# Rail-mounted inspection robot for inclined mine conveyors

**Who needs it**
- State-owned coal mines send people along steep belt conveyors to look for hot rollers, torn belts and smoke. They want a robot to patrol instead.
- They buy by tender. Offers are checked against this sheet, so each robot comes with a 2 m length of rail with end stops for the acceptance test.

**What it does**
- Sends visible and thermal pictures by radio. The cameras turn without end at 50°/s or more, and tilt from 20° above the rail's line to straight down at 30°/s or more.
- Detects gas, smoke and obstacles. The control room can listen and speak through it.
- Reports its place on the track.

**The track (fixed)**
- Aluminium I-section, 100 high and 50 wide, web and flanges 6 mm, hung by its top flange.
- Slope 25°; plan curves down to 1 m radius; humps and dips down to 2 m.
- Coal dust, damp and splashing water: IP54.

**Limits**
- At most 600 mm long, 350 mm wide with anything that swings out, and 400 mm below the rail.
- At most 24 kg, for two people to lift.
- Climbs at 0.5 m/s or more.
- Two hours of patrol on the slope between charges; charges unattended.
- Supply rated 25.6 V and 250 W, to suit the mines' battery workshops.

**Safety and service**
- Stays put on the slope without power.
- A person beside it can stop it at once, also when it runs downhill. It stops by itself before the track ends.
- A dead robot can be secured and winched home.
- The camera unit can be exchanged at the rail with hand tools.

**Business**
- 100 a year.
- Mid-priced: cost counts, but after reliability and repair.

**Design reasoning**

## The slope rules out driven load wheels

I budget 20 kg for the robot. The pieces add up to an estimated 21.35 kg, so I work with that: 209 N. On 25° it pulls downhill with 209 × sin 25° = 88 N and presses on the rail with 189 N. At a friction of 0.3 on a dusty rail, driven load wheels hold 57 N at most, and the robot slides. A rack would hold, but the track has none.

So the grip must not depend on weight. Two 96 mm polyurethane-tyred wheels pinch the web from both sides. Four plain wheels on the lower flange carry the load.

## A pinch that stays even in a curve

Each drive wheel sits on an arm, 50 mm from its post. A coil spring presses the arm 86 mm from the post with 198 N, which gives 198 × 86 / 50 = 341 N at the tyre. At 0.3, both wheels hold 204 N. The post stands uphill of the wheel, so the force that holds the robot on the slope also tightens the pinch.

In a 1 m curve the web lies (130² + 42²) / 2000 + 0.5 = 9.8 mm off the robot's middle. Springs anchored to the deck would change length by 17 mm there. At 9.4 N/mm that is 159 N, and one wheel would almost let go. Instead, both springs sit on one 8 mm cross rod that floats 18 mm each way. The arms swing 12°, which moves the wheels 10.4 mm.

## Motors below the wheels, pinch off the gearbox

Each 0.22 N m motor with a 26:1 gearbox gives about 0.22 × 26 × 0.8 = 4.6 N m, or 95 N at the tread. Two give 190 N, of which the drivers' 95 W limit leaves some 170 N at full speed, against 88 N plus rolling resistance. Speed is 3000 / 26 = 115 rpm, or 0.58 m/s.

A spring-applied 0.4 N m brake holds 0.4 × 26 / 0.048 = 217 N at each tread. The pinch can then rise to (198 × 86 + 217 × 48) / 50 = 549 N, above the gearbox's 500 N radial rating. So each wheel runs on two 6805 bearings on a hollow steel spindle, and the gearbox shaft gives only torque, through a key and flange.

The motors are 160 mm long. Above the wheels they would stand far over the rail, beside its hangers. They hang down into the body instead, through 65 mm wells that leave a 42 mm motor 11.5 mm each way. Moulded EPDM bellows close the wells.

## Two bogies for the curves

With guide rollers fixed to the body, 88 and 172 mm to either side of the drive, a 1 m curve would need (172² - 88²) / 2000 = 10.9 mm of side play. So two bogies swivel, 260 mm apart. The curve asks 7.5° and the stops allow 15°. Each bogie has two 60 mm load wheels and four guide rollers with 0.5 mm of play.

The robot's mass hangs roughly 200 mm below the drive. On the slope this shifts about 88 × 200 / 260 = 68 N from the rear bogie to the front one. A sprung roller under the flange adds 64 N to each bogie and keeps its wheels down in steady running. It moves 3 mm down and 2 mm up; a 2 m hump or dip takes 1.4 mm. A hard stop downhill, with 287 N at the treads at a friction of 0.3, shifts 287 × 200 / 260 = 221 N. The rear wheels can then lift until the roller's axle meets the end of its slot; both must still be worked out for that blow.

An undriven measuring wheel on the front bogie shows slip. A tag reader corrects the position.

## A stepped body under one stiff deck

A milled 6 mm deck carries bogies, drive and electronics. A welded shell of 2 and 3 mm sheet with 6 mm frames hangs under it on 14 screws, over foam squeezed from 3 to 2 mm against spacers. The battery fills a deep belly behind, and the cameras hang under the shallower front. A body as deep as the belly all along would lower the cameras by 36 mm, to 391 of the 400 mm allowed.

## Cameras that turn without end

Endless pan excludes a cable loop, so an 18-way slip ring carries supply and two Ethernet lines. The pan stepper drives through 18 and 72 teeth and is rated at 0.55 N m at the head. A 10 mm unbalance of the 2.1 kg head asks 0.09 N m on the slope, plus seal friction.

The cameras, two lamps and the tilt motor sit in a 124 mm aluminium ball, which also sheds their 7 W. Tilt is rated at 0.24 N m; its need, mostly grease, unbalance and the lead, is estimated at 0.09 N m. A lip seal closes the pan shaft, and greased labyrinths close the ball's sides.

## Stopping, holding and getting home

Each side has a stop button, as a person on the right could reach a single one on the left only round the front. The two in series, the main switch and the controller all cut one permit supply. That closes the brakes and takes the torque off. The motors cannot feed this supply when they run downhill.

Inductive switches trip 100 mm before the rubber buffers. At a friction of 0.3 the brakes, once closed, need about 20 mm from 0.58 m/s.

For recovery, a knurled M10 screw on the rear bogie presses a rubber pad under the flange. At 600 N and 0.3 it holds 180 N. Then a rope is made fast to the deck's eye and the pinch is opened; the rope takes over when the screw is released. Below a friction of 88 / 600 = 0.15 the screw slips, so the rope must be drawn tight before the pinch is opened.

## Making a hundred a year

Hard tools for castings or housings do not pay at this number. Shell, trays and brackets are laser-cut and bent. Deck, cheeks and arm plates are milled from 6061, and wheel axles and spindles turned from 303 stainless. Gears are hobbed. Sensor pods and the head's lead duct, with their slanting or curved ways, are printed in PA12. Only tyres and bellows need moulds, and those are small. Gear motors, steppers, bearings, cameras, sensors, drivers, computer and battery are bought.

## Leads

Motor leads stay inside the body and follow the arms. The measuring wheel's lead enters through the hollow front pivot. The 5.5 mm head lead runs in the duct over the ball and in through a hollow tilt axle. A free loop inside takes the tilt.

## Assembly and service

The deck is built first with drive, bogies and boards, and the shell is screwed to it. The lid follows with the battery on it; it hangs by itself while its screws are set. Then comes the finished head, and last the side covers, through whose openings the leads are plugged.

The robot is roped, rolled on from the rail's upper end and parked before the clamp springs are set. Four screws free the ball, which unplugs as it is drawn down.

## Check against the brief

- **Length, width, depth:** met; 506 mm, 318 mm over the cross rod's full float, and 355 mm below the rail.
- **Mass:** 21.35 kg by estimate, still without the overspeed catch; to be weighed with it.
- **Climbing speed:** met by sum, 0.58 m/s against 0.5, if rolling resistance stays under 170 − 88 = 82 N; to be measured.
- **Curves, humps and dips:** met by geometry; a 1 m curve takes 7.5° of the swivel's 15° and 9.8 of the wheels' 10.4 mm, a 2 m hump or dip 1.4 of the roller's 2 mm.
- **Camera movement:** met; endless at 60°/s, and 25° up to 90° down at 40°/s.
- **Camera view:** missed toward the tail, where the belly blocks everything more than about 5° above the rail's line. At full upward tilt the fork also hides what lies more than about 10° above the picture's middle. The buyer must be asked whether this view will do, for cameras that see 20° over the belly would hang lower than 400 mm.
- **Two hours of patrol:** to be tested. Electronics, brakes and relay coils take about 56 W, and climbing adds 88 × 0.58 / 0.55 = 93 W. Up and down average 103 W, so 256 Wh last 2.5 hours before rolling resistance and the servo drivers' own loss.
- **Unattended charging:** a wireless receiver sits in the tail, but its transmitter at the track is not part of this design; one must be chosen, and charging tested with it.
- **25.6 V, 250 W:** voltage met; power met by sum, to be tested. With everything at its rating the load would be 2 × 100 + 37 + 12 = 249 W before converter loss, and 2 × 100 + 53 = 253 W with it, still without the servo drivers' own loss. So each driver is set to take no more than 95 W at its input, which makes 2 × 95 + 53 = 243 W, or some 246 W with the relay coils on the permit supply, and costs some 20 N of thrust.
- **IP54, radio, gas, smoke, obstacles, speech, position:** equipped; to be tested. The measuring wheel's encoder sits outside the body and has no protection class yet; one of IP54 must be specified.
- **Holding without power:** missed on a slippery rail. At a friction of 0.3 the robot holds, but below about 0.12 it slides. An overspeed catch has to be worked out that grips the lower flange without power, even with the pinch open after a wrong step in recovery. Its hold on a wet, dusty rail is to be tested, and its weight must fit into the 2.65 kg left.
- **Stop button, end of track, recovery:** provided; to be tested. Recovery needs a rope and the right order of steps.
- **Camera exchange:** met, four screws.
- **Acceptance rail:** met; 2 m with buffers, 444 mm of travel each way.
- **Price:** not costed; parts and labour must be priced before an offer is made.

One limit lies outside the brief: nothing here is explosion-protected. The robot may run only where the mine has ruled out an explosive atmosphere. Coal belts bring methane and dust, so for work underground the whole robot, with its aluminium body and brakes as well as its electrics, must be redesigned and certified for firedamp, at a weight and price still to be worked out.

The model that follows has neither the catch nor explosion protection. Without the first no robot may be released, and without the second none for work underground.

design.py (build123d, millimetres) builds the pieces and their assembly, and ends with product, the parts list, where each made piece names the folder of its shop programs. Its other words: bodies: what moves as one, the first standing still; joins: how the copies of a body hold; joints: a tree, each at 0 in the pose drawn; stops: copies that meet at the end of a range; couples: gears, screws, belts and cables; followers: pushed along until they touch; springs: their two ends; cables: drawn only; order: each copy with the way it comes from, and how far; show: about six seconds of the product at work; stands: false if it is held, hung or bolted down; mounted: what a wall, door or bench holds; bends: pressed aside as the other moves; yearly: how many are made in a year; spec: the ratings, loads, sizes and flows of such a product; drives: what moves each axis; tools: tool points with their payload. Part 1 of 4:

FILE: design.py
"""Rail-hung inspection robot for a mine's belt conveyor.

Robot frame: X uphill along the rail, Y across it to the left, Z square to both, zero in the middle of the deck's top.
"""
import math
from collections import defaultdict
from contextlib import contextmanager

from build123d import *


SLOPE, PAN, TILT = 25, 25, 45

# Rail: an I section; one length of the track, without its wall arms and chains
RAIL_L, RAIL_H, RAIL_W, RAIL_T, RAIL_X, RAIL_Z = 2000, 100, 50, 6, -280, 75
TRACK_Z = RAIL_Z + RAIL_T
HEIGHT = (RAIL_L / 2 - RAIL_X) * math.sin(math.radians(SLOPE)) - RAIL_Z * math.cos(math.radians(SLOPE))
HANGER_X = 700  # from the rail's middle
STOP_X = 660  # from the drive wheels, at the ends of the track
BRACKET_T, BRACKET_BEND, BRACKET_FOOT, BRACKET_LEG, BRACKET_EYE = 6, 10, 40, 53, 40
BRACKET_BOLTS = [(28, -14), (28, 14)]
BUFFER_D, BUFFER_L, BUFFER_STUD = 30, 30, 20
VANE_T, VANE_BEND, VANE_Y, VANE_W, VANE_DROP = 4, 7, 56, 24, 54
VANE_LEAD = 100  # an end switch is tripped over so much travel before the buffer

# Body
LENGTH, WIDTH, CORNER, WALL = 500, 196, 12, 2
DECK_T, GASKET_T, GASKET_GAP, LIMITER_D = 6, 3, 2, 8  # foam, squeezed down to the height of the spacers in it
SHELL_TOP, FLOOR_Z, BELLY_Z, STEP_X = -DECK_T - GASKET_GAP, -140, -176, 20
FLOOR_T, LID_T, FRAME_T, FRAME_W, CAP_WRAP = 3, 3, 6, 14, 22
END, SIDE = LENGTH / 2, WIDTH / 2
RIM = WALL + FRAME_W / 2
LID_Z = BELLY_Z - GASKET_GAP
DECK_SCREWS = [(x, s * (SIDE - RIM)) for x in range(-220, 221, 110) for s in (-1, 1)] + [(e * (END - RIM), y) for e in (-1, 1) for y in (-45, 45)]
LID_SCREWS = [(x, s * (SIDE - RIM)) for x in range(-220, 0, 70) for s in (-1, 1)] + [(x, y) for x in (RIM - END, STEP_X - FLOOR_T - FRAME_W / 2) for y in (-45, 45)]
HANGERS, HANGER_D, HANGER_L, HANGER_SHIFT = [(x, y) for x in (-195, -55) for y in (-77, 77)], 8.7, 14, 16  # the unscrewed lid hangs on these until it is pushed uphill
TETHER_AT, TETHER_STUD = (150, 66), 13

# Side covers and fittings, as (X, Z)
COVER = [(-140, -18), (-140, -146), (178, -86), (192, -18)]
COVER_T, COVER_EDGE, COVER_LAND = 6, 3, 19
COVER_SCREWS = [(-129, -28), (-30, -28), (76, -28), (179, -28), (-129, -133), (-30, -115), (76, -95), (170, -77)]
GRIP, GRIP_DEPTH = [(74, -36), (74, -86), (162, -70), (169, -36)], 4
GRIP_PADS, GRIP_PAD_H = [[(86, -48), (86, -72), (122, -65), (122, -48)], [(136, -48), (136, -64), (155, -61), (157, -48)]], 3
POD_AT, POD_FACE, POD_BOX, POD_FACE_T, POD_SINK, POD_DEPTH = (44, -63), (48, 72), (34, 48), 2.5, 2, 24
POD_SCREW, POD_RISE, POD_MOUTH, POD_BOSSES = 27.5, 4, (30, 44), [(0, -19), (0, 19)]
POD_ROOM, POD_FALL, FILTER_T = (24, 29), 1, 1.5  # the cells' room, and the fall of its floor toward the filter
LOUVRE_T, LOUVRE_ROWS, LOUVRE_PITCH, LOUVRE_SLOT, LOUVRE_SLOPE = 5.5, 6, 5.4, (8, 3), 40
FILTER_Z = POD_FACE_T - LOUVRE_T - FILTER_T
LABEL_AT, LABEL, LABEL_T = (-37, -78), (102, 58), 0.5
SPEAKER_AT, SPEAKER_D, SPEAKER_L, SPEAKER_SEAT, SPEAKER_PCD, SPEAKER_LIP = (-187, -128), 80, 22, 66, 73, 64
GRILLE_T, BEZEL_T = 1, 3
AERIAL_AT, AERIAL_OUT = (-153, -84), 35
STOP_AT, SWITCH_AT = (211, -95), (211, -48)  # a stop button on each side, the switch on the left
SEAL_T, SEAL_GAP = 1, 0.8  # flat rubber seals, free and squeezed
COVER_Y = SIDE + GASKET_GAP

# End faces, as (Y, Z)
SONARS = [(-18, -53), (18, -53)]
PLATE, PLATE_Z, PLATE_T = (156, 50), -110, 2
PLATE_SCREWS = [(y, PLATE_Z + z) for y in (-72, 72) for z in (-19, 19)]
RANGER_AT, RANGER_SLOT, RANGER_PANE, RANGER_SCREW = (-55, -104), (22, 11), (26, 15), 12
CHARGER_Z, CHARGER_D, CHARGER_BOX, CHARGER_SCREWS = -118, 80, (108, 88), [(y, z) for y in (-47, 47) for z in (-37, 37)]

# Bogies: x points from the swivel to the nearer end of the robot
DRIVE_X, WHEELBASE, SWIVEL = -40, 260, 15
BOGIE_X = {"front": DRIVE_X + WHEELBASE / 2, "rear": DRIVE_X - WHEELBASE / 2}
HOUSING_D, HOUSING_H, HOUSING_PCD, SPIGOT_D, SPIGOT_H, SWIVEL_PIN_R, SWIVEL_PIN = 68, 26, 56, 48, 3, 27, 5
BASE_Z, BASE_T, BASE_HALF = 28, 10, 52
BASE_TOP = BASE_Z + BASE_T
PIVOT_FLANGE_D, PIVOT_FLANGE_T, PIVOT_PCD, PIVOT_NECK, PIVOT_BORE = 44, 4, 34, 25, 10
CHEEK_Y, CHEEK_T, CHEEK_TOP, CHEEK_END, CHEEK_SCREW = 27, 10, 134, 22, 14
CHEEK_MID = CHEEK_Y + CHEEK_T / 2
WHEEL_D, WHEEL_CORE, WHEEL_W, WHEEL_Y, SPACER_T = 60, 48, 18, 7, 2
WHEEL_Z = TRACK_Z + WHEEL_D / 2
AXLE_SPIGOT, WHEEL_GROOVES, GROOVE_W, GROOVE_DEPTH = 6, (3, 11), 4, 1.5
ROLLER_D, ROLLER_W, ROLLER_BORE, GUIDE_X, GUIDE_Z, GUIDE_PLAY = 32, 18, 10, 42, 68, 0.5
GUIDE_Y = RAIL_W / 2 + GUIDE_PLAY + ROLLER_D / 2
PRESS_X, PRESS_Z, PRESS_RANGE = -24, RAIL_Z - ROLLER_D / 2, (-3, 2)  # a hump or dip of 2 m radius takes 1.4
ROD_Y, ROD_TOP, LUG_T, LUG_SCREWS = 66, 176, 5, (-12, 0)
PRESS_SPRING = dict(wire=1.2, outer=11, active_coils=6, free_length=32, fitted_length=22)
METER_PIVOT, METER_X, METER_D, METER_ARM_T, METER_PCD, METER_SWING = (14, 124), 66, 60, 10, 26, 8
METER_Z, METER_Y = TRACK_Z + METER_D / 2, CHEEK_Y + CHEEK_T + 0.2
METER_SPRING_X, METER_SEAT_Z = 35, 115
METER_SPRING = dict(wire=0.8, outer=7.5, active_coils=8, free_length=27, fitted_length=CHEEK_TOP - METER_SEAT_Z)
PARK_X, PARK_THREAD, PARK_STUD, PARK_RELIEF, PARK_WHEEL, PARK_PAD, PARK_RIM, PARK_GAP = 40, 10, 15, (8, 3), (40, 8), (14, 4), 2.5, 5
PARK_SEAT = RAIL_Z - PARK_GAP - PARK_PAD[1]

# Pinch drive: an arm's x runs from its post toward the head
DRIVE_D, DRIVE_CORE, DRIVE_W, DRIVE_Z = 96, 84, 30, 120
DRIVE_Y = RAIL_T / 2 + DRIVE_D / 2
ARM_L, ARM_TAIL, ARM_T, ARM_FOOT, ARM_LOW, ARM_HIGH = 50, 86, 8, 16, 28, 104
LEAST_CURVE = 1000  # the track's least radius in plan; it takes half of the swivel, and the rest lets a bogie be led onto the rail's end
WEB_SHIFT = ((WHEELBASE / 2) ** 2 + GUIDE_X ** 2) / (2 * LEAST_CURVE) + GUIDE_PLAY
ARM_SWING = math.ceil(math.degrees(math.asin(WEB_SHIFT / ARM_L)))
POST_X, POST_D, POST_L, DRIVE_BASE_T, DRIVE_BASE_SCREW = DRIVE_X + ARM_L, 16, 114.5, 14, 22
BARREL_D, BARREL_SEAT, BUSH_D = 30, 26, 20
BLOCK_L, BLOCK_T, BLOCK_SCREW, BLOCK_BORE, TIE_X, TIE_Z = 28, 14, 8, 16, POST_X - ARM_TAIL, 56
MOTOR_D, MOTOR_L, MOTOR_PILOT, MOTOR_PCD, SHAFT_D, SHAFT_L, SHAFT_COLLAR = 42, 160, 28, 35, 12, 30, 4
CLAMP_SPRING = dict(wire=2.8, outer=24, active_coils=6, free_length=65, fitted_length=44)  # 198 N, which gives 340 N at each tyre
CLAMP_SEAT_Y = DRIVE_Y + BLOCK_T / 2 - 2
TIE_L, TIE_THREAD, TIE_PIN, TIE_PINS = 282, 46, 3, (-136, 0, 136)
TIE_FLOAT = round(ARM_TAIL * math.sin(math.radians(ARM_SWING)))
UPSTAND_D, UPSTAND_BORE, UPSTAND_LIP, UPSTAND_H, BOOT_WALL, BOOT_TOP, BAND_W = 69, 65, 1.5, 8, 1.2, 27, 4.6
SPINDLE_BORE, SPINDLE_FOOT, HUB_RIB, HUB_HOLLOW = 21, 3, (9, 19), (54, 72, 22)
DRIVE_GROOVES, DRIVE_PEGS, PEG_D, PEG_DEPTH = (5, 21), 6, 5, 3
FLANGE_D, FLANGE_T, FLANGE_PCD, SLEEVE_D, PLUG_D = 56, 3, 46, 20, 17
WASHER_T = 4

# Camera head: z runs from the top of the floor
HEAD_X, HEAD_Z, HEAD_PCD, HEAD_HOLE = 148, FLOOR_Z + FLOOR_T, 100, 126
MOUNT_D, MOUNT_T, MOUNT_LIP, MOUNT_PCD, MOUNT_COUNT = 160, 4, 131, 148, 6
MOUNT_Z = -FLOOR_T - SEAL_GAP - MOUNT_T
COLLAR_D, COLLAR_H, HEAD_PLATE_T, HUB_D, HUB_H, RETAINER_PCD = 126, 39, 6, 56, 17, 47
RING_D, RING_TOP, RING_END, RING_FLAT, FORK_HALF, YOKE_TOP, YOKE_T, CUP_R, ROOF_FLARE = 138, -40, -94, 66, 55, -7, 4, 54.5, 2
BALL_R, BALL_Z, BALL_FACE, BALL_FACE_T, BALL_SIDE = 62, -81, 48, 4, 44.5
TILT_RANGE, SEAM = (-25, 90), SEAL_GAP / 2  # degrees under the floor's plane
EYE_Y, EYE_D = 17, 30  # the two windows
LAMP_Y, LAMP_Z, LAMP_D, LAMP_L = 9.5, 23, 12, 10  # a fill lamp over each
PAN_MODULE, PAN_TEETH, PAN_GEAR_Z, PAN_FACE = 1, (18, 72), 22, 6
PAN_CENTRES = PAN_MODULE * sum(PAN_TEETH) / 2
PAN_FLANGE_PCD, PAN_GEAR_PCD, HOME_R, BRIDGE_Z, BRIDGE_T, SLIP_PCD = 36, 18.5, 29, 35, 3, 35
BRIDGE_DOWELS, BRIDGE_DOWEL, NEMA_PILOT, SLIP_L = [(0, -47), (0, 47)], 6, 22.04, 33
BRIDGE = [(43, -43), (43, 43), (0, 56), (-43, 43), (-68, 22), (-68, -22), (-43, -43), (0, -56)]
PAN_BORE, ROTOR_D, HEAD_PLUG_D, HEAD_PLUG_END, SPOUT_TOP = 12, 7.8, 7.6, 4, 9
DOG_D, DOG_Z, DOG_T, DOG_FOOT, DOG_SLOT, DOG_R = 25, 30, 7, 13, 3.1, PAN_GEAR_PCD / 2  # the rotor's driver
LEAD_D, LEAD_WAY, LEAD_Y, LEAD_Z = 5.5, 6, 51.5, -14.5  # the head lead: two star quads and eight more cores, all of 0.9, in a soft sleeve
LEAD_BEND = 3 * LEAD_D
DUCT_W, DUCT_Y, DUCT_FOOT, DUCT_GRIP, DUCT_GAP, DUCT_SCREWS = 24, 50, 12, 2.5, 2, [(-7.5, 20), (7.5, 20)]
LEAD_CLIP_AT, LEAD_CLIP_REACH, LEAD_CLIP_T = (-38, -15.5), 9, 1  # in the ball, as (x, z)
TILT_MODULE, TILT_TEETH, TILT_FACE, TILT_GEAR_PCD = 0.6, (17, 68), 4, 29
TILT_CENTRES = TILT_MODULE * sum(TILT_TEETH) / 2
BALL_INNER, BALL_RECESS, DISC_Y, DISC_SCREW, TILT_MOTOR_SCREW = 31.5, 38, 45, 15, 23 / math.sqrt(2)
BALL_STEPS = [(58.5, 10), (56.5, 18), (53.5, 25), (50.5, BALL_INNER)]  # radius and depth of the hollow's terraces
BALL_PCD, BALL_BOSS, BALL_CORNER, BALL_SCREW_Z, BALL_NOTCH, BALL_SLEEVE = 104, 10, 6.5, 19, 7, (6, 7)
RECESS_D, DISC_R, DISC_RIM, AXLE_FLOAT, STOP_ANGLE = 66, 36, 2, 0.5, 19
MAZE, MAZE_DEPTH, MAZE_GAP, MAZE_RING_R = (34.5, 38), 4, 0.5, 41  # radii and depth of the labyrinth's groove
SHELF_Z, SHELF_T, SHELF_SCREWS, CAMERA_SCREWS = -17, 2, [(2, -27), (12, -27)], (11, 23)
BACKLASH = 0.06  # of the module, on each wheel

# Inside the body
PILLAR_L, TRAY_T, STANDOFF_L, BOARD_T = 20, 2, 8, 1.6
TRAY_Z = -DECK_T - PILLAR_L
TRAYS = {"rear": (-212, -72, 74), "front": (8, 196, 72)}  # from X, to X, half width
BOARDS = {"Power board": ((-142, -24), (136, 68)), "Control board": ((54, 0), (84, 96))}  # middle, size
DRIVERS_AT, DRIVER, COMPUTER_AT, COMPUTER = [(-175, 34), (-109, 34)], (60, 42, 20), (146, 0), (88, 100, 24)
ETHERNET_X, ETHERNET_DROP, RJ45, RJ45_BOOT = (-20, 0), 16.5, (11.7, 8, 14), 22  # two IEC 60603-7 sockets, which face the left window
BATTERY_X, BATTERY, BATTERY_SCREWS = -110, (180, 120, 76), [(x, y) for x in (-75, 0, 75) for y in (-45, 45)]
READER_X, RESISTOR_SCREWS = 178, [(-20, -10), (20, 10)]
END_SWITCHES = [(DRIVE_X + e * (WHEELBASE / 2 + BASE_HALF), -e * VANE_Y) for e in (1, -1)]  # under the edges that meet the buffers
HEAD_BOARD, HEAD_BOARD_AT, HEAD_BOARD_HOLES = (56, 52), (2, -1), [(0, -22), (0, 22)]
SOCKETS = {  # on each board, from its middle
    "Power board": {"battery": (-50, 26), "switch": (-11, 26), "charger": (-50, 12), "right drive": (-52, -27), "left drive": (-37, -27), "right torque off": (-23, -29), "left torque off": (-13, -29),
                    "right brake": (-4, -29), "left brake": (4, -29), "stop": (13.5, -28.5), "control": (32, -28.5), "computer": (52, -27.5)},
    "Control board": {"power": (-37, 27), "drives": (-37, 8), "encoder": (-37, -5), "rear sonars": (-37, -20), "rear end": (-24, 43), "gas pod": (-10, 43), "ranger": (6, 43), "front sonars": (22, 43),
                      "tags": (-24, -43), "air pod": (-10, -43), "front end": (6, -43), "computer": (22, -43), "slip ring": (37, 27), "home": (37, -28), "pan motor": (14, -27)},
    "Head board": {"slip ring": (-22.5, -8.75), "tilt motor": (-14, 21), "zoom": (23.5, 10), "thermal": (23.5, -6), "right lamp": (20, 22), "left lamp": (20, -21)},
}

PRESS = 0.02  # by which a seat is tighter than its bearing or dowel
PITCH = {2.5: 0.45, 3: 0.5, 4: 0.7, 5: 0.8, 6: 1, 8: 1.25, 10: 1.5}
CLEAR = {2.5: 2.9, 3: 3.4, 4: 4.5, 5: 5.5, 6: 6.6, 8: 9}
CLINCH_HOLE = {3: 4.2, 4: 5.4}
BEARINGS = {6004: (20, 27, 42, 12), 6001: (12, 17.1, 28, 8), 6805: (25, 28.8, 37, 7), 6801: (12, 14.9, 21, 5)}
X, Y, Z = Vector(1, 0, 0), Vector(0, 1, 0), Vector(0, 0, 1)
ON, UNDER = (Align.CENTER, Align.CENTER, Align.MIN), (Align.CENTER, Align.CENTER, Align.MAX)


# ---------------------------------------------------------------- features

def at(x=0, y=0, z=0, way=Z):
    """A place whose own z points along way."""
    return Plane((x, y, z), x_dir=Y if abs(way.X) > 0.9 else X, z_dir=way).location


def spots(points, z=0, way=Z):
    return [at(x, y, z, way) for x, y in points]


def circle_of(count, pcd, start=45, centre=(0, 0)):
    turns = [math.radians(start + 360 * k / count) for k in range(count)]
    return [(centre[0] + pcd / 2 * math.cos(a), centre[1] + pcd / 2 * math.sin(a)) for a in turns]


def corners(size, inset, centre=(0, 0)):
    return [(centre[0] + i * (size[0] / 2 - inset), centre[1] + j * (size[1] / 2 - inset)) for i in (-1, 1) for j in (-1, 1)]


def half_section(*points):
    """The section of a round piece through (r, z); a third number chamfers that corner."""
    outline = []
    for k, p in enumerate(points):
        here = Vector(*p[:2])
        neighbours = [Vector(*points[(k + step) % len(points)][:2]) for step in (-1, 1)]
        outline += [here + (n - here).normalized() * p[2] for n in neighbours] if len(p) > 2 else [here]
    with BuildSketch(Plane.XZ) as sketch:
        Polygon(*[(v.X, v.Y) for v in outline], align=None)
    return sketch.sketch


def shape(points, radius=0, inset=0, z=0):
    """A polygon with round corners."""
    with BuildSketch(Plane.XY.offset(z)) as sketch:
        Polygon(*points, align=None)
        if inset:
            offset(amount=-inset, kind=Kind.INTERSECTION)
        if radius:
            fillet(sketch.vertices(), radius)
    return sketch.sketch


def oblong(size, radius, centre=(0, 0), z=0):
    with BuildSketch(Plane.XY.offset(z)) as sketch:
        with Locations(centre):
            RectangleRounded(*size, radius)
    return sketch.sketch


def plan(x0, x1, inset, round_ends, z=0):
    """The body's outline from x0 to x1, drawn in by inset; round_ends gives the radii at x0 and at x1."""
    with BuildSketch(Plane.XY.offset(z)) as sketch:
        with Locations(((x0 + x1) / 2, 0)):
            Rectangle(x1 - x0, WIDTH - 2 * inset)
        for end, radius in zip((0, -1), round_ends):
            if radius:
                fillet(sketch.vertices().group_by(Axis.X)[end], radius)
    return sketch.sketch


def link(*eyes):
    """The outline round a row of circles (x, y, r), joined by their tangents."""
    with BuildSketch() as sketch:
        for (x0, y0, r0), (x1, y1, r1) in zip(eyes, eyes[1:]):
            along, spread = math.atan2(y1 - y0, x1 - x0), math.acos((r0 - r1) / math.hypot(x1 - x0, y1 - y0))
            rim = lambda x, y, r, a: (x + r * math.cos(along + a), y + r * math.sin(along + a))
            with BuildLine():
                Line(rim(x0, y0, r0, -spread), rim(x1, y1, r1, -spread))
                ThreePointArc(rim(x1, y1, r1, -spread), rim(x1, y1, r1, 0), rim(x1, y1, r1, spread))
                Line(rim(x1, y1, r1, spread), rim(x0, y0, r0, spread))
                ThreePointArc(rim(x0, y0, r0, spread), rim(x0, y0, r0, math.pi), rim(x0, y0, r0, -spread))
            make_face()
    return sketch.sketch


def angle_section(foot, leg, t, radius, plane):
    """A bent strip: the outer corner lies at the origin, the foot runs along x and the leg along y (either sign)."""
    i, j = math.copysign(t, foot), math.copysign(t, leg)
    with BuildSketch(plane) as sketch:
        Polygon((0, 0), (foot, 0), (foot, j), (i, j), (i, leg), (0, leg), align=None)
        fillet(sketch.vertices().sort_by_distance((i, j, 0))[0], radius)
        fillet(sketch.vertices().sort_by_distance((0, 0, 0))[0], radius + t)
    return sketch.sketch


def channel_section(width, leg, t, radius, plane):
    """A strip bent to a U: its back lies on the x axis, and its legs run along y."""
    with BuildSketch(plane) as sketch:
        Rectangle(width, leg, align=(Align.CENTER, Align.MIN))
        fillet(sketch.vertices().group_by(Axis.Y)[0], radius + t)
        with Locations((0, t)):
            RectangleRounded(width - 2 * t, 4 * leg, radius, align=(Align.CENTER, Align.MIN), mode=Mode.SUBTRACT)
    return sketch.sketch


def teeth(module, count, z=0):
    """A spur gear with 20 degree involute flanks; a tooth points along x."""
    pitch_r, pressure = module * count / 2, math.radians(20)
    base, tip, root = pitch_r * math.cos(pressure), pitch_r + module, pitch_r - 1.25 * module
    involute = lambda r: math.tan(a := math.acos(min(base / r, 1))) - a
    half = lambda r: (math.pi / 2 - BACKLASH) * module / (2 * pitch_r) + involute(pitch_r) - involute(r)
    foot = max(base, root)
    with BuildSketch(Plane.XY.offset(z)) as sketch:
        with BuildLine():
            for k in range(count):
                flank = lambda r, side, k=k: (r * math.cos(a := 2 * math.pi * k / count + side * half(r)), r * math.sin(a))
                for side in (-1, 1):
                    ThreePointArc(*[flank(r, side) for r in (foot, (foot + tip) / 2, tip)])
                    if foot > root:
                        Line(flank(root, side), flank(foot, side))
                ThreePointArc(flank(tip, -1), flank(tip, 0), flank(tip, 1))
                Line(flank(root, 1), flank(root, -1, k + 1))
        make_face()
    return sketch.sketch


def drill(places, d, depth):
    with Locations(*places):
        Cylinder(d / 2, depth, align=UNDER, mode=Mode.SUBTRACT)


def tap(places, d, depth):
    """A blind thread, drilled three pitches deeper."""
    drill(places, d, depth)
    drill(places, d - PITCH[d], depth + 3 * PITCH[d])


def sink(places, d, depth):
    """A clearance hole for an ISO 10642 countersunk screw."""
    drill(places, CLEAR[d], depth)
    with Locations(*places):
        Cone(d / 2, 1.12 * d + 0.1, 0.62 * d + 0.1, align=UNDER, mode=Mode.SUBTRACT)


def ring(outer, inner, height, z=0):
    with BuildPart() as part:
        revolve(half_section((inner / 2, z), (outer / 2, z), (outer / 2, z + height), (inner / 2, z + height)), Axis.Z)
    return part.part


def coil(spring):
    return ring(spring["outer"], spring["outer"] - 2 * spring["wire"], spring["fitted_length"])


# ---------------------------------------------------------------- rail

def rail_section():
    h, w, t = RAIL_H, RAIL_W / 2, RAIL_T
    side = [(w, 0), (w, t), (t / 2, t), (t / 2, h - t), (w, h - t), (w, h)]
    with BuildSketch(Plane.YZ) as sketch:
        Polygon(*side, *[(-y, z) for y, z in reversed(side)], align=None)
        fillet([v for v in sketch.vertices() if abs(v.X) < t], 3)
        fillet([v for v in sketch.vertices() if abs(v.X) > w - 0.1], 0.5)
    return sketch.sketch


def make_rail():
    with BuildPart() as part:
        extrude(rail_section(), RAIL_L / 2, both=True)
        for middle, reach, z, way in ((0, HANGER_X, RAIL_H, Z), (DRIVE_X - RAIL_X, STOP_X, 0, -Z)):
            drill(spots([(middle + e * (reach + x), y) for e in (-1, 1) for x, y in BRACKET_BOLTS], z, way), 6, RAIL_T)
    return part.part


def make_rail_bracket():
    """Hangs the rail from its chain; under the rail it carries a buffer and a vane."""
    with BuildPart() as part:
        extrude(angle_section(BRACKET_FOOT, BRACKET_LEG, BRACKET_T, BRACKET_BEND, Plane.XZ), RAIL_W / 2, both=True)
        fillet(part.edges().filter_by(Axis.X).group_by(Axis.Z)[-1], 10)
        drill(spots(BRACKET_BOLTS, BRACKET_T), CLEAR[6], BRACKET_T)
        drill([at(BRACKET_T, 0, BRACKET_EYE, X)], CLEAR[8], BRACKET_T)
    return part.part


def make_switch_vane():
    """Its plate is clamped under the buffer and bears on the rail; its tongue runs under the bogie and over the end switch."""
    edge, heel = VANE_Y + VANE_W / 2, Plane((0, VANE_Y, VANE_DROP), x_dir=X, z_dir=-Y)
    with BuildPart() as part:
        extrude(angle_section(-VANE_T - BUFFER_L - VANE_LEAD, -16, VANE_T, VANE_BEND, heel), VANE_W / 2, both=True)
        with BuildSketch(Plane.YZ):
            Polygon((-RAIL_W / 2, 0), (RAIL_W / 2, 0), (edge, 20), (edge, low := VANE_DROP - 16), (edge - VANE_W, low), (edge - VANE_W - 10, BRACKET_LEG - 3), (-RAIL_W / 2, BRACKET_LEG - 3), align=None)
        extrude(amount=-VANE_T)
        fillet(part.edges().filter_by(Axis.Z).group_by(Axis.X)[0], 4)
        drill([at(0, 0, BRACKET_EYE, X)], CLEAR[8], VANE_T)
    return part.part


# ---------------------------------------------------------------- body

WELLS = [(DRIVE_X, s * DRIVE_Y) for s in (-1, 1)]
MOUNT_SCREWS = circle_of(MOUNT_COUNT, MOUNT_PCD, 30)


def tray_pillars(name):
    x0, x1, half = TRAYS[name]
    return [(x, s * (half - 10)) for x in (x0 + 7, x1 - 7) for s in (-1, 1)]


def make_deck():
    pivots = [(x, 0) for x in BOGIE_X.values()]
    with BuildPart() as part:
        extrude(plan(-END, END, 0, (CORNER, CORNER)), -DECK_T)
        drill(spots(WELLS), UPSTAND_D, DECK_T)
        drill(spots(pivots), SPIGOT_D, SPIGOT_H)
        drill(spots(pivots), 37, DECK_T)
        drill(spots(p for c in pivots for p in circle_of(4, HOUSING_PCD, centre=c)), CLEAR[5], DECK_T)
        drill(spots(DECK_SCREWS), CLEAR[4], DECK_T)
        drill(spots([(POST_X, -DRIVE_Y), (POST_X, DRIVE_Y), TETHER_AT]), CLEAR[8], DECK_T)
        drill(spots([(POST_X, -DRIVE_BASE_SCREW), (POST_X, DRIVE_BASE_SCREW), (TIE_X, 0)]), CLEAR[6], DECK_T)
        drill(spots([(READER_X, 0), *END_SWITCHES]), 12.5, DECK_T)
        drill(spots(tray_pillars("rear") + tray_pillars("front")), 4, DECK_T)
        drill(spots((DRIVE_X + x, y) for x, y in RESISTOR_SCREWS), 3, DECK_T)
    return part.part


def frame(x0, x1, inset, radii, window, screws, hole, t, wells=()):
    """A flat rim round an opening from window[0] to window[1], eased at the wells in which the motors swing."""
    with BuildPart() as part:
        extrude(plan(x0, x1, inset, radii), t)
        extrude(plan(*window, WALL + FRAME_W, (5, 5)), t, mode=Mode.SUBTRACT)
        drill(spots(screws, t), hole, t)
        if wells:
            drill(spots(wells, t), UPSTAND_BORE + 1, t)
    return part.part


TOP_OPENING = (WALL + FRAME_W - END, END - WALL - FRAME_W)
BELLY_OPENING = (TOP_OPENING[0], STEP_X - FLOOR_T - FRAME_W)


def make_top_frame():
    return frame(WALL - END, END - WALL, WALL, (CORNER - WALL,) * 2, TOP_OPENING, DECK_SCREWS, 4, FRAME_T, WELLS)


def make_belly_frame():
    """The lid's hangers come up through its notches and slide downhill to its teeth, where the screw holes line up."""
    rim, edge = frame(WALL - END, STEP_X - FLOOR_T, WALL, (CORNER - WALL, 0), BELLY_OPENING, LID_SCREWS, 4, FRAME_T), SIDE - WALL - FRAME_W
    with BuildPart() as part:
        add(rim)
        for x, y in HANGERS:
            extrude(oblong((8, 16), 2, (x - HANGER_D / 2 - 4.3, math.copysign(edge, y))), FRAME_T)
        drill(spots([(x + HANGER_SHIFT, y) for x, y in HANGERS], FRAME_T), 18, FRAME_T)
    return part.part


def make_deck_gasket():
    return frame(-END, END, 0, (CORNER, CORNER), TOP_OPENING, DECK_SCREWS, LIMITER_D - 0.4, GASKET_T, WELLS)


def make_belly_gasket():
    return frame(-END, STEP_X, 0, (CORNER, 2), BELLY_OPENING, LID_SCREWS, LIMITER_D - 0.4, GASKET_T)


def make_belly_lid():
    with BuildPart() as part:
        extrude(plan(-END, STEP_X, 0, (CORNER, 2)), LID_T)
        drill(spots(LID_SCREWS, LID_T), CLEAR[4], LID_T)
        drill(spots([(BATTERY_X + x, y) for x, y in BATTERY_SCREWS], LID_T), CLEAR[5], LID_T)
        drill(spots(HANGERS, LID_T), HANGER_D, LID_T)
    return part.part


def side_panel(fittings):
    """Drawn flat, as (X, Z); fittings: (points, diameter)."""
    end = END - CAP_WRAP
    with BuildPart() as part:
        extrude(shape([(-end, SHELL_TOP), (-end, BELLY_Z), (STEP_X, BELLY_Z), (STEP_X, FLOOR_Z), (end, FLOOR_Z), (end, SHELL_TOP)]), WALL)
        extrude(shape(COVER, 5, COVER_LAND), WALL, mode=Mode.SUBTRACT)
        for points, d in [(COVER_SCREWS, CLINCH_HOLE[4]), *fittings]:
            drill(spots(points, WALL), d, WALL)
    return part.part


def make_right_panel():
    return side_panel([(circle_of(4, SPEAKER_PCD, centre=SPEAKER_AT), CLINCH_HOLE[3]), ([SPEAKER_AT], 10), ([AERIAL_AT], 12.4), ([STOP_AT], 22.4)])


def make_left_panel():
    return side_panel([([STOP_AT, SWITCH_AT], 22.4)])


def end_cap(bottom, fittings, window=None):
    """Its face lies at x = 0 and looks along +x; fittings: (points, diameter)."""
    with BuildPart() as part:
        extrude(channel_section(WIDTH, CAP_WRAP, WALL, CORNER - WALL, Plane((0, 0, bottom), x_dir=Y, z_dir=Z)), SHELL_TOP - bottom, dir=Z)
        for points, d in [(SONARS, 16.4), *fittings]:
            drill([at(0, y, z, X) for y, z in points], d, WALL)
        if window:
            with BuildSketch(Plane.YZ):
                with Locations(RANGER_AT):
                    RectangleRounded(window[0] + 0.4, window[1] + 0.4, 2)
            extrude(amount=-WALL, mode=Mode.SUBTRACT)
    return part.part


RANGER_SCREWS = [(RANGER_AT[0], RANGER_AT[1] + s * RANGER_SCREW) for s in (-1, 1)]


def make_front_cap():
    return end_cap(FLOOR_Z, [(PLATE_SCREWS, CLINCH_HOLE[3]), (RANGER_SCREWS, CLEAR[3])], RANGER_PANE)


def make_rear_cap():
    return end_cap(BELLY_Z, [([(0, CHARGER_Z)], CHARGER_D + 0.6), ([(y, CHARGER_Z + z) for y, z in CHARGER_SCREWS], CLEAR[4])])


def make_head_floor():
    """The underside of the front half, and the step behind it. The head passes its opening whole, with pan drive and slip ring."""
    heel = Plane((STEP_X - FLOOR_T, 0, HEAD_Z), x_dir=X, z_dir=-Y)
    with BuildPart() as part:
        extrude(angle_section(END - WALL - heel.origin.X, BELLY_Z - heel.origin.Z, FLOOR_T, FLOOR_T, heel), SIDE - WALL, both=True)
        fillet(part.edges().filter_by(Axis.Z).group_by(Axis.X)[-1], CORNER - WALL)
        drill([at(HEAD_X, 0, HEAD_Z)], HEAD_HOLE, FLOOR_T)
        extrude(shape([(HEAD_X + x, y) for x, y in BRIDGE], 8.5, -1.5, FLOOR_Z), FLOOR_T, mode=Mode.SUBTRACT)
        drill(spots([(HEAD_X + x, y) for x, y in MOUNT_SCREWS], HEAD_Z), CLINCH_HOLE[4], FLOOR_T)
    return part.part


def make_right_cover():
    pod_screws = [(POD_AT[0], POD_AT[1] + s * POD_SCREW) for s in (-1, 1)]
    with BuildPart() as part:
        extrude(shape(COVER, 8), COVER_T)
        chamfer(part.edges().group_by(Axis.Z)[-1], COVER_EDGE)
        extrude(shape(GRIP, 5, z=COVER_T - GRIP_DEPTH), GRIP_DEPTH, mode=Mode.SUBTRACT)
        for pad in GRIP_PADS:
            extrude(shape(pad, 4, z=COVER_T - GRIP_DEPTH), GRIP_PAD_H)
        extrude(oblong([v + 0.6 for v in POD_FACE], 5.3, (POD_AT[0], POD_AT[1] + POD_RISE), COVER_T - POD_SINK), POD_SINK, mode=Mode.SUBTRACT)
        extrude(oblong([v + 0.6 for v in POD_BOX], 4.3, POD_AT), COVER_T, mode=Mode.SUBTRACT)
        drill(spots(pod_screws, COVER_T), 3, COVER_T)
        drill(spots(COVER_SCREWS, COVER_T), CLEAR[4], COVER_T)
    return part.part


def make_left_cover():
    right = make_right_cover()
    with BuildPart() as part:
        add(right)
        mirror(about=Plane.XZ, mode=Mode.REPLACE)
    return part.part


def make_cover_gasket():
    with BuildPart() as part:
        extrude(shape(COVER, 8), GASKET_T)
        extrude(shape(COVER, 5, COVER_LAND), GASKET_T, mode=Mode.SUBTRACT)
        drill(spots(COVER_SCREWS, GASKET_T), LIMITER_D - 0.4, GASKET_T)
    return part.part


def make_charger_gasket():
    with BuildPart() as part:
        extrude(oblong(CHARGER_BOX, 6), GASKET_T)
        drill([at(z=GASKET_T)], CHARGER_D + 0.6, GASKET_T)
        drill(spots(CHARGER_SCREWS, GASKET_T), LIMITER_D - 0.4, GASKET_T)
    return part.part


def round_gasket(outer, lip, screws, d):
    """It lies round the screws, outside the lip that limits its squeeze."""
    with BuildPart() as part:
        Cylinder(outer / 2, SEAL_T, align=ON)
        drill([at(z=SEAL_T)], lip + 0.6, SEAL_T)
        drill(spots(screws, SEAL_T), d, SEAL_T)
    return part.part


def make_speaker_gasket():
    return round_gasket(SPEAKER_D, SPEAKER_LIP, circle_of(4, SPEAKER_PCD), CLEAR[3])


def make_head_gasket():
    return round_gasket(MOUNT_D, MOUNT_LIP, MOUNT_SCREWS, CLEAR[4])


def make_sensor_pod():
    """The module closes its room at the back, and the filter at the front. The floor falls to the filter and on to the lowest louvre, so nothing stands in it."""
    half = POD_ROOM[1] / 2
    with BuildPart() as part:
        extrude(oblong(POD_FACE, 5, (0, POD_RISE)), POD_FACE_T)
        extrude(oblong(POD_BOX, 4), -POD_DEPTH)
        extrude(oblong(POD_MOUTH, 2, z=FILTER_Z), FILTER_T + LOUVRE_T, mode=Mode.SUBTRACT)
        with BuildSketch(Plane.YZ):
            Polygon((-half, -POD_DEPTH), (half, -POD_DEPTH), (half, FILTER_Z), (-half - POD_FALL, FILTER_Z), align=None)
        extrude(amount=POD_ROOM[0] / 2, both=True, mode=Mode.SUBTRACT)
        drill(spots(POD_BOSSES, -POD_DEPTH, -Z) + spots(POD_BOSSES, FILTER_Z), 2.3, 8.5)
        drill(spots([(0, -POD_SCREW), (0, POD_SCREW)], POD_FACE_T), CLEAR[3], POD_FACE_T)
    return part.part


def pod_insert(t):
    with BuildPart() as part:
        extrude(oblong([v - 0.6 for v in POD_MOUTH], 2), t)
        drill(spots(POD_BOSSES, t), 3.2, t)
    return part.part


def make_pod_louvre():
    """Clamps the filter, which is changed from outside. Each blade hoods the slot under it and drains outward."""
    plate, (wide, high), sill = pod_insert(LOUVRE_T), LOUVRE_SLOT, -POD_ROOM[1] / 2 - POD_FALL
    drop = LOUVRE_T * math.tan(math.radians(LOUVRE_SLOPE))
    with BuildPart() as part:
        add(plate)
        with BuildSketch(*[Plane.YZ.offset(x) for x in (-POD_ROOM[0] / 2, POD_ROOM[0] / 2 - wide)]):
            with Locations([(sill + k * LOUVRE_PITCH, 0) for k in range(LOUVRE_ROWS)]):
                Polygon((0, 0), (high, 0), (high - drop, LOUVRE_T), (-drop, LOUVRE_T), align=None)
        extrude(amount=wide, mode=Mode.SUBTRACT)
        with Locations((0, -POD_FALL / 2)):  # the blades stand off the filter
            Box(POD_ROOM[0], POD_ROOM[1] + POD_FALL, 1, align=ON, mode=Mode.SUBTRACT)
    return part.part


def make_label():
    with BuildPart() as part:
        extrude(oblong(LABEL, 3), LABEL_T)
    return part.part


def make_front_plate():
    with BuildPart() as part:
        extrude(oblong(PLATE, 3, (0, PLATE_Z)), PLATE_T)
        extrude(oblong(RANGER_SLOT, 2, RANGER_AT), PLATE_T, mode=Mode.SUBTRACT)
        drill(spots(PLATE_SCREWS + RANGER_SCREWS, PLATE_T), CLEAR[3], PLATE_T)
    return part.part


def make_ranger_window():
    with BuildPart() as part:
        extrude(oblong(RANGER_PANE, 2), WALL)
    return part.part


def make_speaker_housing():
    r, seat = SPEAKER_D / 2, SPEAKER_SEAT / 2 + 0.1
    with BuildPart() as part:
        revolve(half_section((30, 0), (SPEAKER_LIP / 2, 0), (SPEAKER_LIP / 2, SEAL_GAP), (r, SEAL_GAP), (r, SPEAKER_L, 0.4), (seat, SPEAKER_L, 0.4), (seat, SPEAKER_L - 3), (30, SPEAKER_L - 3)), Axis.Z)
        drill(spots(circle_of(4, SPEAKER_PCD), SPEAKER_L), CLEAR[3], SPEAKER_L)
    return part.part


def make_speaker_grille():
    with BuildPart() as part:
        Cylinder(SPEAKER_D / 2, GRILLE_T, align=ON)
        drill(spots([(0, 0)] + [p for k in (1, 2, 3) for p in circle_of(6 * k, 16 * k, 0)], GRILLE_T), 4.5, GRILLE_T)
        drill(spots(circle_of(4, SPEAKER_PCD), GRILLE_T), CLEAR[3], GRILLE_T)
    return part.part


def make_speaker_bezel():
    with BuildPart() as part:
        Cylinder(SPEAKER_D / 2, BEZEL_T, align=ON)
        drill([at(z=BEZEL_T)], SPEAKER_SEAT - 2, BEZEL_T)
        drill(spots(circle_of(4, SPEAKER_PCD), BEZEL_T), CLEAR[3], BEZEL_T)
    return part.part


def board_holes(name):
    centre, size = BOARDS[name]
    return corners(size, 4.5, centre)


def tray(name, board, unit_screws, grommets=()):
    """Its top lies at z = 0; both edges are folded up."""
    x0, x1, half = TRAYS[name]
    with BuildPart() as part:
        extrude(channel_section(2 * half, 14, TRAY_T, TRAY_T, Plane((x0, 0, -TRAY_T), x_dir=Y, z_dir=X)), x1 - x0, dir=X)
        drill(spots(tray_pillars(name)), CLEAR[4], TRAY_T)
        drill(spots(board_holes(board)), CLINCH_HOLE[3], TRAY_T)
        drill(spots(unit_screws), CLEAR[3], TRAY_T)
        if grommets:
            drill(spots(grommets), 10, TRAY_T)
    return part.part


DRIVER_SCREWS = [p for c in DRIVERS_AT for p in corners(DRIVER, 6, c)[::3]]
COMPUTER_SCREWS = corners(COMPUTER, 8, COMPUTER_AT)


def make_rear_tray():
    return tray("rear", "Power board", DRIVER_SCREWS)


def make_front_tray():
    return tray("front", "Control board", COMPUTER_SCREWS, END_SWITCHES[:1])


def board(size, holes):
    with BuildPart() as part:
        extrude(oblong(size, 2), BOARD_T)
        drill(spots(holes, BOARD_T), 3.2, BOARD_T)
    return part.part


def make_power_board():
    return board(size := BOARDS["Power board"][1], corners(size, 4.5))


def make_control_board():
    return board(size := BOARDS["Control board"][1], corners(size, 4.5))


def make_head_board():
    return board(HEAD_BOARD, HEAD_BOARD_HOLES)


# ---------------------------------------------------------------- bogies

def make_pivot_housing():
    """Seats for two 6004 bearings, 42 H7, and a 25 x 35 x 4 lip seal."""
    r, lip = HOUSING_D / 2, 2 * BEARINGS[6004][3] - SPIGOT_H
    with BuildPart() as part:
        revolve(half_section((21, -SPIGOT_H, 0.5), (SPIGOT_D / 2 - 0.02, -SPIGOT_H, 0.5), (SPIGOT_D / 2 - 0.02, 0), (r, 0, 0.5), (r, HOUSING_H, 1),
                             (17.5, HOUSING_H, 0.5), (17.5, lip), (21, lip)), Axis.Z)
        tap(spots(circle_of(4, HOUSING_PCD), 0, -Z), 5, 12)
        drill([at(SWIVEL_PIN_R, 0, HOUSING_H)], SWIVEL_PIN - PRESS, 8)
    return part.part


PIVOT_END, PIVOT_SHOULDER, PIVOT_SEAT = -13.5, HOUSING_H - 5, BASE_TOP - PIVOT_FLANGE_T


def make_pivot_shaft():
    """A 20 k6 journal, and an M20 x 1 end for a KMK 4 locknut."""
    r, neck, bore = PIVOT_FLANGE_D / 2, PIVOT_NECK / 2 - 0.02, PIVOT_BORE / 2
    with BuildPart() as part:
        revolve(half_section((bore, PIVOT_END, 0.5), (10, PIVOT_END, 0.8), (10, -SPIGOT_H), (9.2, -SPIGOT_H), (9.2, -1), (10, -1), (10, PIVOT_SHOULDER),
                             (neck, PIVOT_SHOULDER, 0.8), (neck, PIVOT_SEAT), (r, PIVOT_SEAT, 0.4), (r, BASE_TOP, 0.4), (bore, BASE_TOP, 0.5)), Axis.Z)
        drill(spots(circle_of(4, PIVOT_PCD), BASE_TOP), CLEAR[4], PIVOT_FLANGE_T)
    return part.part


GUIDES = [(i * GUIDE_X, j * GUIDE_Y) for i in (-1, 1) for j in (-1, 1)]
CHEEK_SCREWS = [(i * CHEEK_SCREW, j * CHEEK_MID) for i in (-1, 1) for j in (-1, 1)]


def make_bogie_base():
    with BuildPart() as part:
        extrude(oblong((2 * BASE_HALF, 2 * BASE_HALF), 10), BASE_T)
        drill([at(z=BASE_T)], PIVOT_FLANGE_D + 0.4, PIVOT_FLANGE_T)
        drill([at(z=BASE_T)], PIVOT_NECK, BASE_T)
        drill(spots(circle_of(4, PIVOT_PCD), BASE_T), 4, BASE_T)
        with BuildSketch():  # the stop pin's slot
            SlotArc(Edge.make_circle(SWIVEL_PIN_R, start_angle=0.5 - SWIVEL, end_angle=SWIVEL - 0.5), SWIVEL_PIN + 0.5)
        extrude(amount=BASE_T, mode=Mode.SUBTRACT)
        drill(spots(GUIDES, BASE_T), 6, BASE_T)
        drill([at(PARK_X, 0, BASE_T)], PARK_THREAD, BASE_T)
        drill(spots(CHEEK_SCREWS, BASE_T), CLEAR[5], BASE_T)
        drill(spots(CHEEK_SCREWS, 0, -Z), 10, 5)
        drill(spots([(0, -CHEEK_MID), (0, CHEEK_MID)], BASE_T), 3 - PRESS, BASE_T)
    return part.part


def make_cheek():
    """Drawn flat, as (x, Z). The pressure axle slides in a closed slot; off the rail its roller stands only 2 higher, and the flange's end rolls it down."""
    slot, toe_top, toe, (low, high) = ROLLER_BORE / 2 + 0.1, GUIDE_Z - 0.5, PRESS_X - 10, PRESS_RANGE
    with BuildPart() as part:
        with BuildSketch() as outline:
            Polygon((toe, BASE_TOP), (CHEEK_END, BASE_TOP), (CHEEK_END, CHEEK_TOP), (PRESS_X, CHEEK_TOP), (PRESS_X, toe_top), (toe, toe_top), align=None)
            fillet(outline.vertices().sort_by_distance((PRESS_X, toe_top, 0))[0], 4.5)
            with Locations((PRESS_X, PRESS_Z + (low + high) / 2)):
                SlotOverall(ROLLER_BORE + high - low, 2 * slot, rotation=90, mode=Mode.SUBTRACT)
            with Locations((2, 76)):
                SlotOverall(40, 20, rotation=90, mode=Mode.SUBTRACT)
        extrude(amount=CHEEK_T)
        drill([at(0, WHEEL_Z, CHEEK_T)], 12, CHEEK_T)
        drill([at(*METER_PIVOT, CHEEK_T)], 5, CHEEK_T)
        tap([at(s * CHEEK_SCREW, BASE_TOP, CHEEK_T / 2, -Y) for s in (-1, 1)], 5, 12)
        drill([at(0, BASE_TOP, CHEEK_T / 2, -Y)], 3.02, 8)
        tap([at(x, CHEEK_TOP, CHEEK_T / 2, Y) for x in LUG_SCREWS], 4, 9)
    return part.part


def make_wheel_axle():
    """A 12 k6 seat; z counts from the middle of the rail. With its screw out, the wheel is pushed inward off the short spigot and lifted away."""
    end = CHEEK_Y + AXLE_SPIGOT
    with BuildPart() as part:
        revolve(half_section((0, WHEEL_Y - 2), (8, WHEEL_Y - 2, 0.5), (8, WHEEL_Y), (6, WHEEL_Y), (6, CHEEK_Y - 1.5), (5.99, CHEEK_Y - 0.5), (5.99, end, 0.5), (0, end)), Axis.Z)
        tap([at(z=end)], 6, 16)
    return part.part


def grooved_rim(core, width, grooves):
    """Where hub and tyre meet, upward. The rim is left bare of anodising, blasted and primed, and the tyre fills its grooves."""
    r, root = core / 2, core / 2 - GROOVE_DEPTH
    return [(r, 0), *[p for z in grooves for p in ((r, z), (root, z), (root, z + GROOVE_W), (r, z + GROOVE_W))], (r, width)]


def make_wheel_hub():
    """A 28 N7 seat for a 6001 bearing on each side of a rib."""
    bore, seat = (BEARINGS[6001][2] - PRESS) / 2, BEARINGS[6001][3]
    with BuildPart() as part:
        revolve(half_section((bore, 0, 0.4), *grooved_rim(WHEEL_CORE, WHEEL_W, WHEEL_GROOVES), (bore, WHEEL_W, 0.4), (bore, WHEEL_W - seat), (12, WHEEL_W - seat), (12, seat), (bore, seat)), Axis.Z)
    return part.part


def tyre_section(outer, core, width, grooves):
    return half_section((outer / 2, 0, 1.5), (outer / 2, width, 1.5), *reversed(grooved_rim(core, width, grooves)))


def make_wheel_tyre():
    with BuildPart() as part:
        revolve(tyre_section(WHEEL_D, WHEEL_CORE, WHEEL_W, WHEEL_GROOVES), Axis.Z)
    return part.part


def make_wheel_spacer():
    return ring(16, 12.2, SPACER_T)


def make_guide_post():
    shoulder, seat = GUIDE_Z - BASE_TOP, ROLLER_BORE / 2 - 0.01
    top = shoulder + ROLLER_W - 0.2
    with BuildPart() as part:
        revolve(half_section((3.2, 0), (7, 0, 0.4), (7, shoulder), (seat, shoulder), (seat, top, 0.4), (3.2, top)), Axis.Z)
    return part.part


PRESS_AXLE_D, PRESS_AXLE_HALF = ROLLER_BORE - 0.02, ROD_Y + 8


def make_pressure_axle():
    with BuildPart() as part:
        Cylinder(PRESS_AXLE_D / 2, 2 * PRESS_AXLE_HALF)
        drill([at(ROLLER_BORE / 2, 0, s * ROD_Y, X) for s in (-1, 1)], 6, ROLLER_BORE)
    return part.part


def make_roller_sleeve():
    return ring(14, ROLLER_BORE + 0.2, CHEEK_Y - ROLLER_W / 2 - 0.2)


ROD_L, ROD_THREADS = ROD_TOP - PRESS_Z + ROLLER_BORE / 2, (12, 24)


def make_pull_rod():
    with BuildPart() as part:
        Cylinder(3, ROD_L, align=ON)
    return part.part


def spring_lug(finger):
    """Lies on a cheek and carries a pressure spring; a finger holds the measuring arm's spring down."""
    seat = (METER_SPRING_X, METER_Y + METER_ARM_T / 2)
    with BuildPart() as part:
        extrude(link((PRESS_X, ROD_Y, 8), (LUG_SCREWS[0], CHEEK_Y + 10, 10), (LUG_SCREWS[1], CHEEK_Y + 9, 9), *[(*seat, 7)] * finger), LUG_T)
        drill(spots([(x, CHEEK_MID) for x in LUG_SCREWS], LUG_T), CLEAR[4], LUG_T)
        drill([at(PRESS_X, ROD_Y, LUG_T)], 6.4, LUG_T)
        if finger:
            drill([at(*seat, LUG_T)], 4, LUG_T)
    return part.part


def make_spring_lug():
    return spring_lug(False)


def make_finger_lug():
    return spring_lug(True)


def make_pressure_spring():
    return coil(PRESS_SPRING)

def make_measuring_spring():
    return coil(METER_SPRING)


def make_measuring_arm():
    """Drawn flat, as (x, Z)."""
    step = METER_SEAT_Z + 5
    with BuildPart() as part:
        extrude(link((*METER_PIVOT, 7), (METER_X, METER_Z, 18)), METER_ARM_T)
        extrude(oblong((21, 30), 4, (METER_SPRING_X, step + 15)), METER_ARM_T, mode=Mode.SUBTRACT)
        drill([at(*METER_PIVOT, METER_ARM_T)], 6.05, METER_ARM_T)
        drill([at(METER_X, METER_Z, METER_ARM_T)], 16, METER_ARM_T)
        drill(spots(circle_of(3, METER_PCD, 0, (METER_X, METER_Z)), METER_ARM_T), CLEAR[3], METER_ARM_T)
        drill([at(METER_SPRING_X, step, METER_ARM_T / 2, Y)], 8, 5)
    return part.part


def make_parking_screw():
    """Turned up by its knurled wheel, it squeezes the flange between its pad and the rear load wheels: 1.5 N m gives 600 N.
    For running it is screwed down tight on the bogie's base."""
    r, root, wheel, cup = PARK_THREAD / 2, PARK_RELIEF[0] / 2, PARK_WHEEL[0] / 2, PARK_PAD[0] / 2 + 0.1
    end, relief, under, rim = BASE_TOP - PARK_STUD, BASE_TOP - PARK_RELIEF[1], PARK_SEAT - PARK_WHEEL[1], PARK_SEAT + PARK_RIM
    with BuildPart() as part:
        revolve(half_section((0, end), (r, end, 1), (r, relief), (root, relief), (root, BASE_TOP), (8, BASE_TOP), (8, under), (wheel, under, 0.5), (wheel, PARK_SEAT, 0.5),
                             (cup + 2, PARK_SEAT), (cup + 2, rim), (cup, rim), (cup, PARK_SEAT), (0, PARK_SEAT)), Axis.Z)
    return part.part


def make_parking_pad():
    with BuildPart() as part:
        Cylinder(PARK_PAD[0] / 2, PARK_PAD[1], align=ON)
    return part.part


METER_CORD, METER_HUB, METER_SET, METER_GROOVE = 5, 24, 20, (2.1, 6.9)


def make_measuring_wheel():
    """Its O-ring is stretched by 6% on the groove's root, and pinched between its sides."""
    root, (near, far) = METER_D / 2 - METER_CORD, METER_GROOVE
    with BuildPart() as part:
        revolve(half_section((3, 0), (root + 3, 0, 0.4), (root + 3, near), (root, near), (root, far), (root + 3, far), (root + 3, 9, 0.4), (7, 9), (7, METER_HUB, 0.4), (3, METER_HUB)), Axis.Z)
        drill([at(7, 0, METER_SET, X)], 3, 7)
    return part.part


# ---------------------------------------------------------------- pinch drive

def make_drive_base():
    with BuildPart() as part:
        extrude(oblong((26, 2 * DRIVE_Y + 28), 8), DRIVE_BASE_T)
        drill(spots([(0, -DRIVE_Y), (0, DRIVE_Y)], DRIVE_BASE_T), POST_D, DRIVE_BASE_T)
        drill(spots([(0, -DRIVE_BASE_SCREW), (0, DRIVE_BASE_SCREW)], DRIVE_BASE_T), 6, DRIVE_BASE_T)
    return part.part


BLOCK_SCREWS = [(s * BLOCK_SCREW - ARM_TAIL, 0) for s in (-1, 1)]


def arm_plate(motor_hole, motor_screws):
    with BuildPart() as part:
        extrude(link((0, 0, 18), (-ARM_L, 0, MOTOR_D / 2 + 6), (-ARM_TAIL - 6, 0, 11)), ARM_T)
        drill([at(z=ARM_T)], BARREL_SEAT, ARM_T)
        drill([at(-ARM_L, 0, ARM_T)], motor_hole, ARM_T)
        drill(spots(BLOCK_SCREWS, ARM_T), CLEAR[5], ARM_T)
        if motor_screws:
            drill(spots(circle_of(4, MOTOR_PCD, centre=(-ARM_L, 0)), ARM_T), CLEAR[4], ARM_T)
    return part.part


def make_motor_plate():
    """Takes the 42 mm gearbox's face: pilot 28, four M4 on a circle of 35. The wheel's spindle is centred in the same bore."""
    return arm_plate(MOTOR_PILOT + 0.04, True)


def make_lower_plate():
    return arm_plate(MOTOR_D + 0.4, False)


def make_arm_barrel():
    """The plates are pressed on; a 20 H7 bore takes the bushes, which a mandrel then sizes in line to 16.04 for the 16 f7 post."""
    seat, r, low, top = BARREL_SEAT / 2 + PRESS, BARREL_D / 2, ARM_LOW - ARM_FOOT, ARM_HIGH + ARM_T - ARM_FOOT
    with BuildPart() as part:
        revolve(half_section((BUSH_D / 2, 0, 0.5), (seat - 0.2, 0, 0.5), (seat - 0.2, low - 1), (seat, low), (seat, low + ARM_T), (r, low + ARM_T), (r, top - ARM_T), (seat, top - ARM_T),
                             (seat, top, 0.5), (BUSH_D / 2, top, 0.5)), Axis.Z)
    return part.part


def make_spring_block():
    """Drawn flat, as (x, Z); the clamp spring sits in its face."""
    low = ARM_LOW + ARM_T
    with BuildPart() as part:
        with Locations((0, (low + ARM_HIGH) / 2)):
            Box(BLOCK_L, ARM_HIGH - low, BLOCK_T, align=ON)
        drill([at(0, TIE_Z, BLOCK_T)], CLAMP_SPRING["outer"] + 1, 2)
        drill([at(0, TIE_Z, BLOCK_T)], BLOCK_BORE, BLOCK_T)
        tap([at(s * BLOCK_SCREW, z, BLOCK_T / 2, way) for s in (-1, 1) for z, way in ((low, -Y), (ARM_HIGH, Y))], 5, 10)
    return part.part


GUIDE_T, GUIDE_HEAD = 16, (2 * TIE_FLOAT + 9, 20)


def make_rod_guide():
    """Drawn flat, as (Y, Z). The tie rod slides in its head, and the rod's pin in the slot."""
    with BuildPart() as part:
        with BuildSketch() as outline:
            Rectangle(GUIDE_T, TIE_Z, align=(Align.CENTER, Align.MIN))
            with Locations((0, TIE_Z)):
                Rectangle(*GUIDE_HEAD)
            fillet([v for v in outline.vertices() if v.Y > 1 and abs(v.X) < GUIDE_T / 2 + 0.1], 5)
            with Locations((0, TIE_Z)):
                SlotCenterToCenter(2 * TIE_FLOAT - 0.6, TIE_PIN + 0.6, mode=Mode.SUBTRACT)
        extrude(amount=GUIDE_T)
        drill([at(GUIDE_HEAD[0] / 2, TIE_Z, GUIDE_T / 2, X)], 8.5, GUIDE_HEAD[0])
        tap([at(0, 0, GUIDE_T / 2, -Y)], 6, 14)
    return part.part


def make_tie_rod():
    """It floats with the arms, so that in a curve the springs keep their length and both wheels press alike. A pin in each end keeps the nut on: if one runs back to it,
    both tyres keep 160 N; a broken spring stays on the rod and leaves them 290 N."""
    with BuildPart() as part:
        Cylinder(4, TIE_L, align=ON)
        drill([at(4, 0, TIE_L / 2 + y, X) for y in TIE_PINS], TIE_PIN, 8)
    return part.part


def make_clamp_spring():
    return coil(CLAMP_SPRING)


def make_spring_cup():
    with BuildPart() as part:
        revolve(half_section((4.25, -4), (9, -4, 0.8), (9, 0), (13, 0), (13, 3, 0.8), (4.25, 3)), Axis.Z)
    return part.part


KEY_W, SLEEVE_FOOT, SLEEVE_STEP = 4, ARM_HIGH + SHAFT_COLLAR + 1 - DRIVE_Z, ARM_HIGH + SHAFT_L + 1 - DRIVE_Z
SPINDLE_BASE, CLIP_Z, CLIP_GROOVE = ARM_HIGH + ARM_T - DRIVE_Z, HUB_RIB[1] + BEARINGS[6805][3], (23.9, 1.3)
PEGS = [Rot(Z=360 * k / DRIVE_PEGS) * at(DRIVE_CORE / 2, 0, DRIVE_W / 2, X) for k in range(DRIVE_PEGS)]


def make_wheel_spindle():
    """A hollow 25 g6 journal with a DIN 471 groove; z counts from the wheel's underside. It bears the pinch, so the gearbox gives only torque."""
    bore, pilot, journal, groove = SPINDLE_BORE / 2, MOTOR_PILOT / 2 + 0.01, BEARINGS[6805][0] / 2 - 0.01, CLIP_GROOVE[0] / 2
    foot, shoulder, clip_top = SPINDLE_BASE + SPINDLE_FOOT, HUB_RIB[0] - BEARINGS[6805][3], CLIP_Z + CLIP_GROOVE[1]
    with BuildPart() as part:
        revolve(half_section((bore, SPINDLE_BASE - 5), (pilot, SPINDLE_BASE - 5, 0.5), (pilot, SPINDLE_BASE), (22, SPINDLE_BASE), (22, foot, 0.4), (13.5, foot), (13.5, shoulder), (journal, shoulder),
                             (journal, CLIP_Z), (groove, CLIP_Z), (groove, clip_top), (journal, clip_top), (journal, DRIVE_W - 1, 0.4), (bore, DRIVE_W - 1, 0.4)), Axis.Z)
        drill(spots(circle_of(4, MOTOR_PCD), foot), CLEAR[4], SPINDLE_FOOT)
    return part.part


def make_spindle_spacer():
    return ring(28, BEARINGS[6805][0] + 0.2, HUB_RIB[1] - HUB_RIB[0])
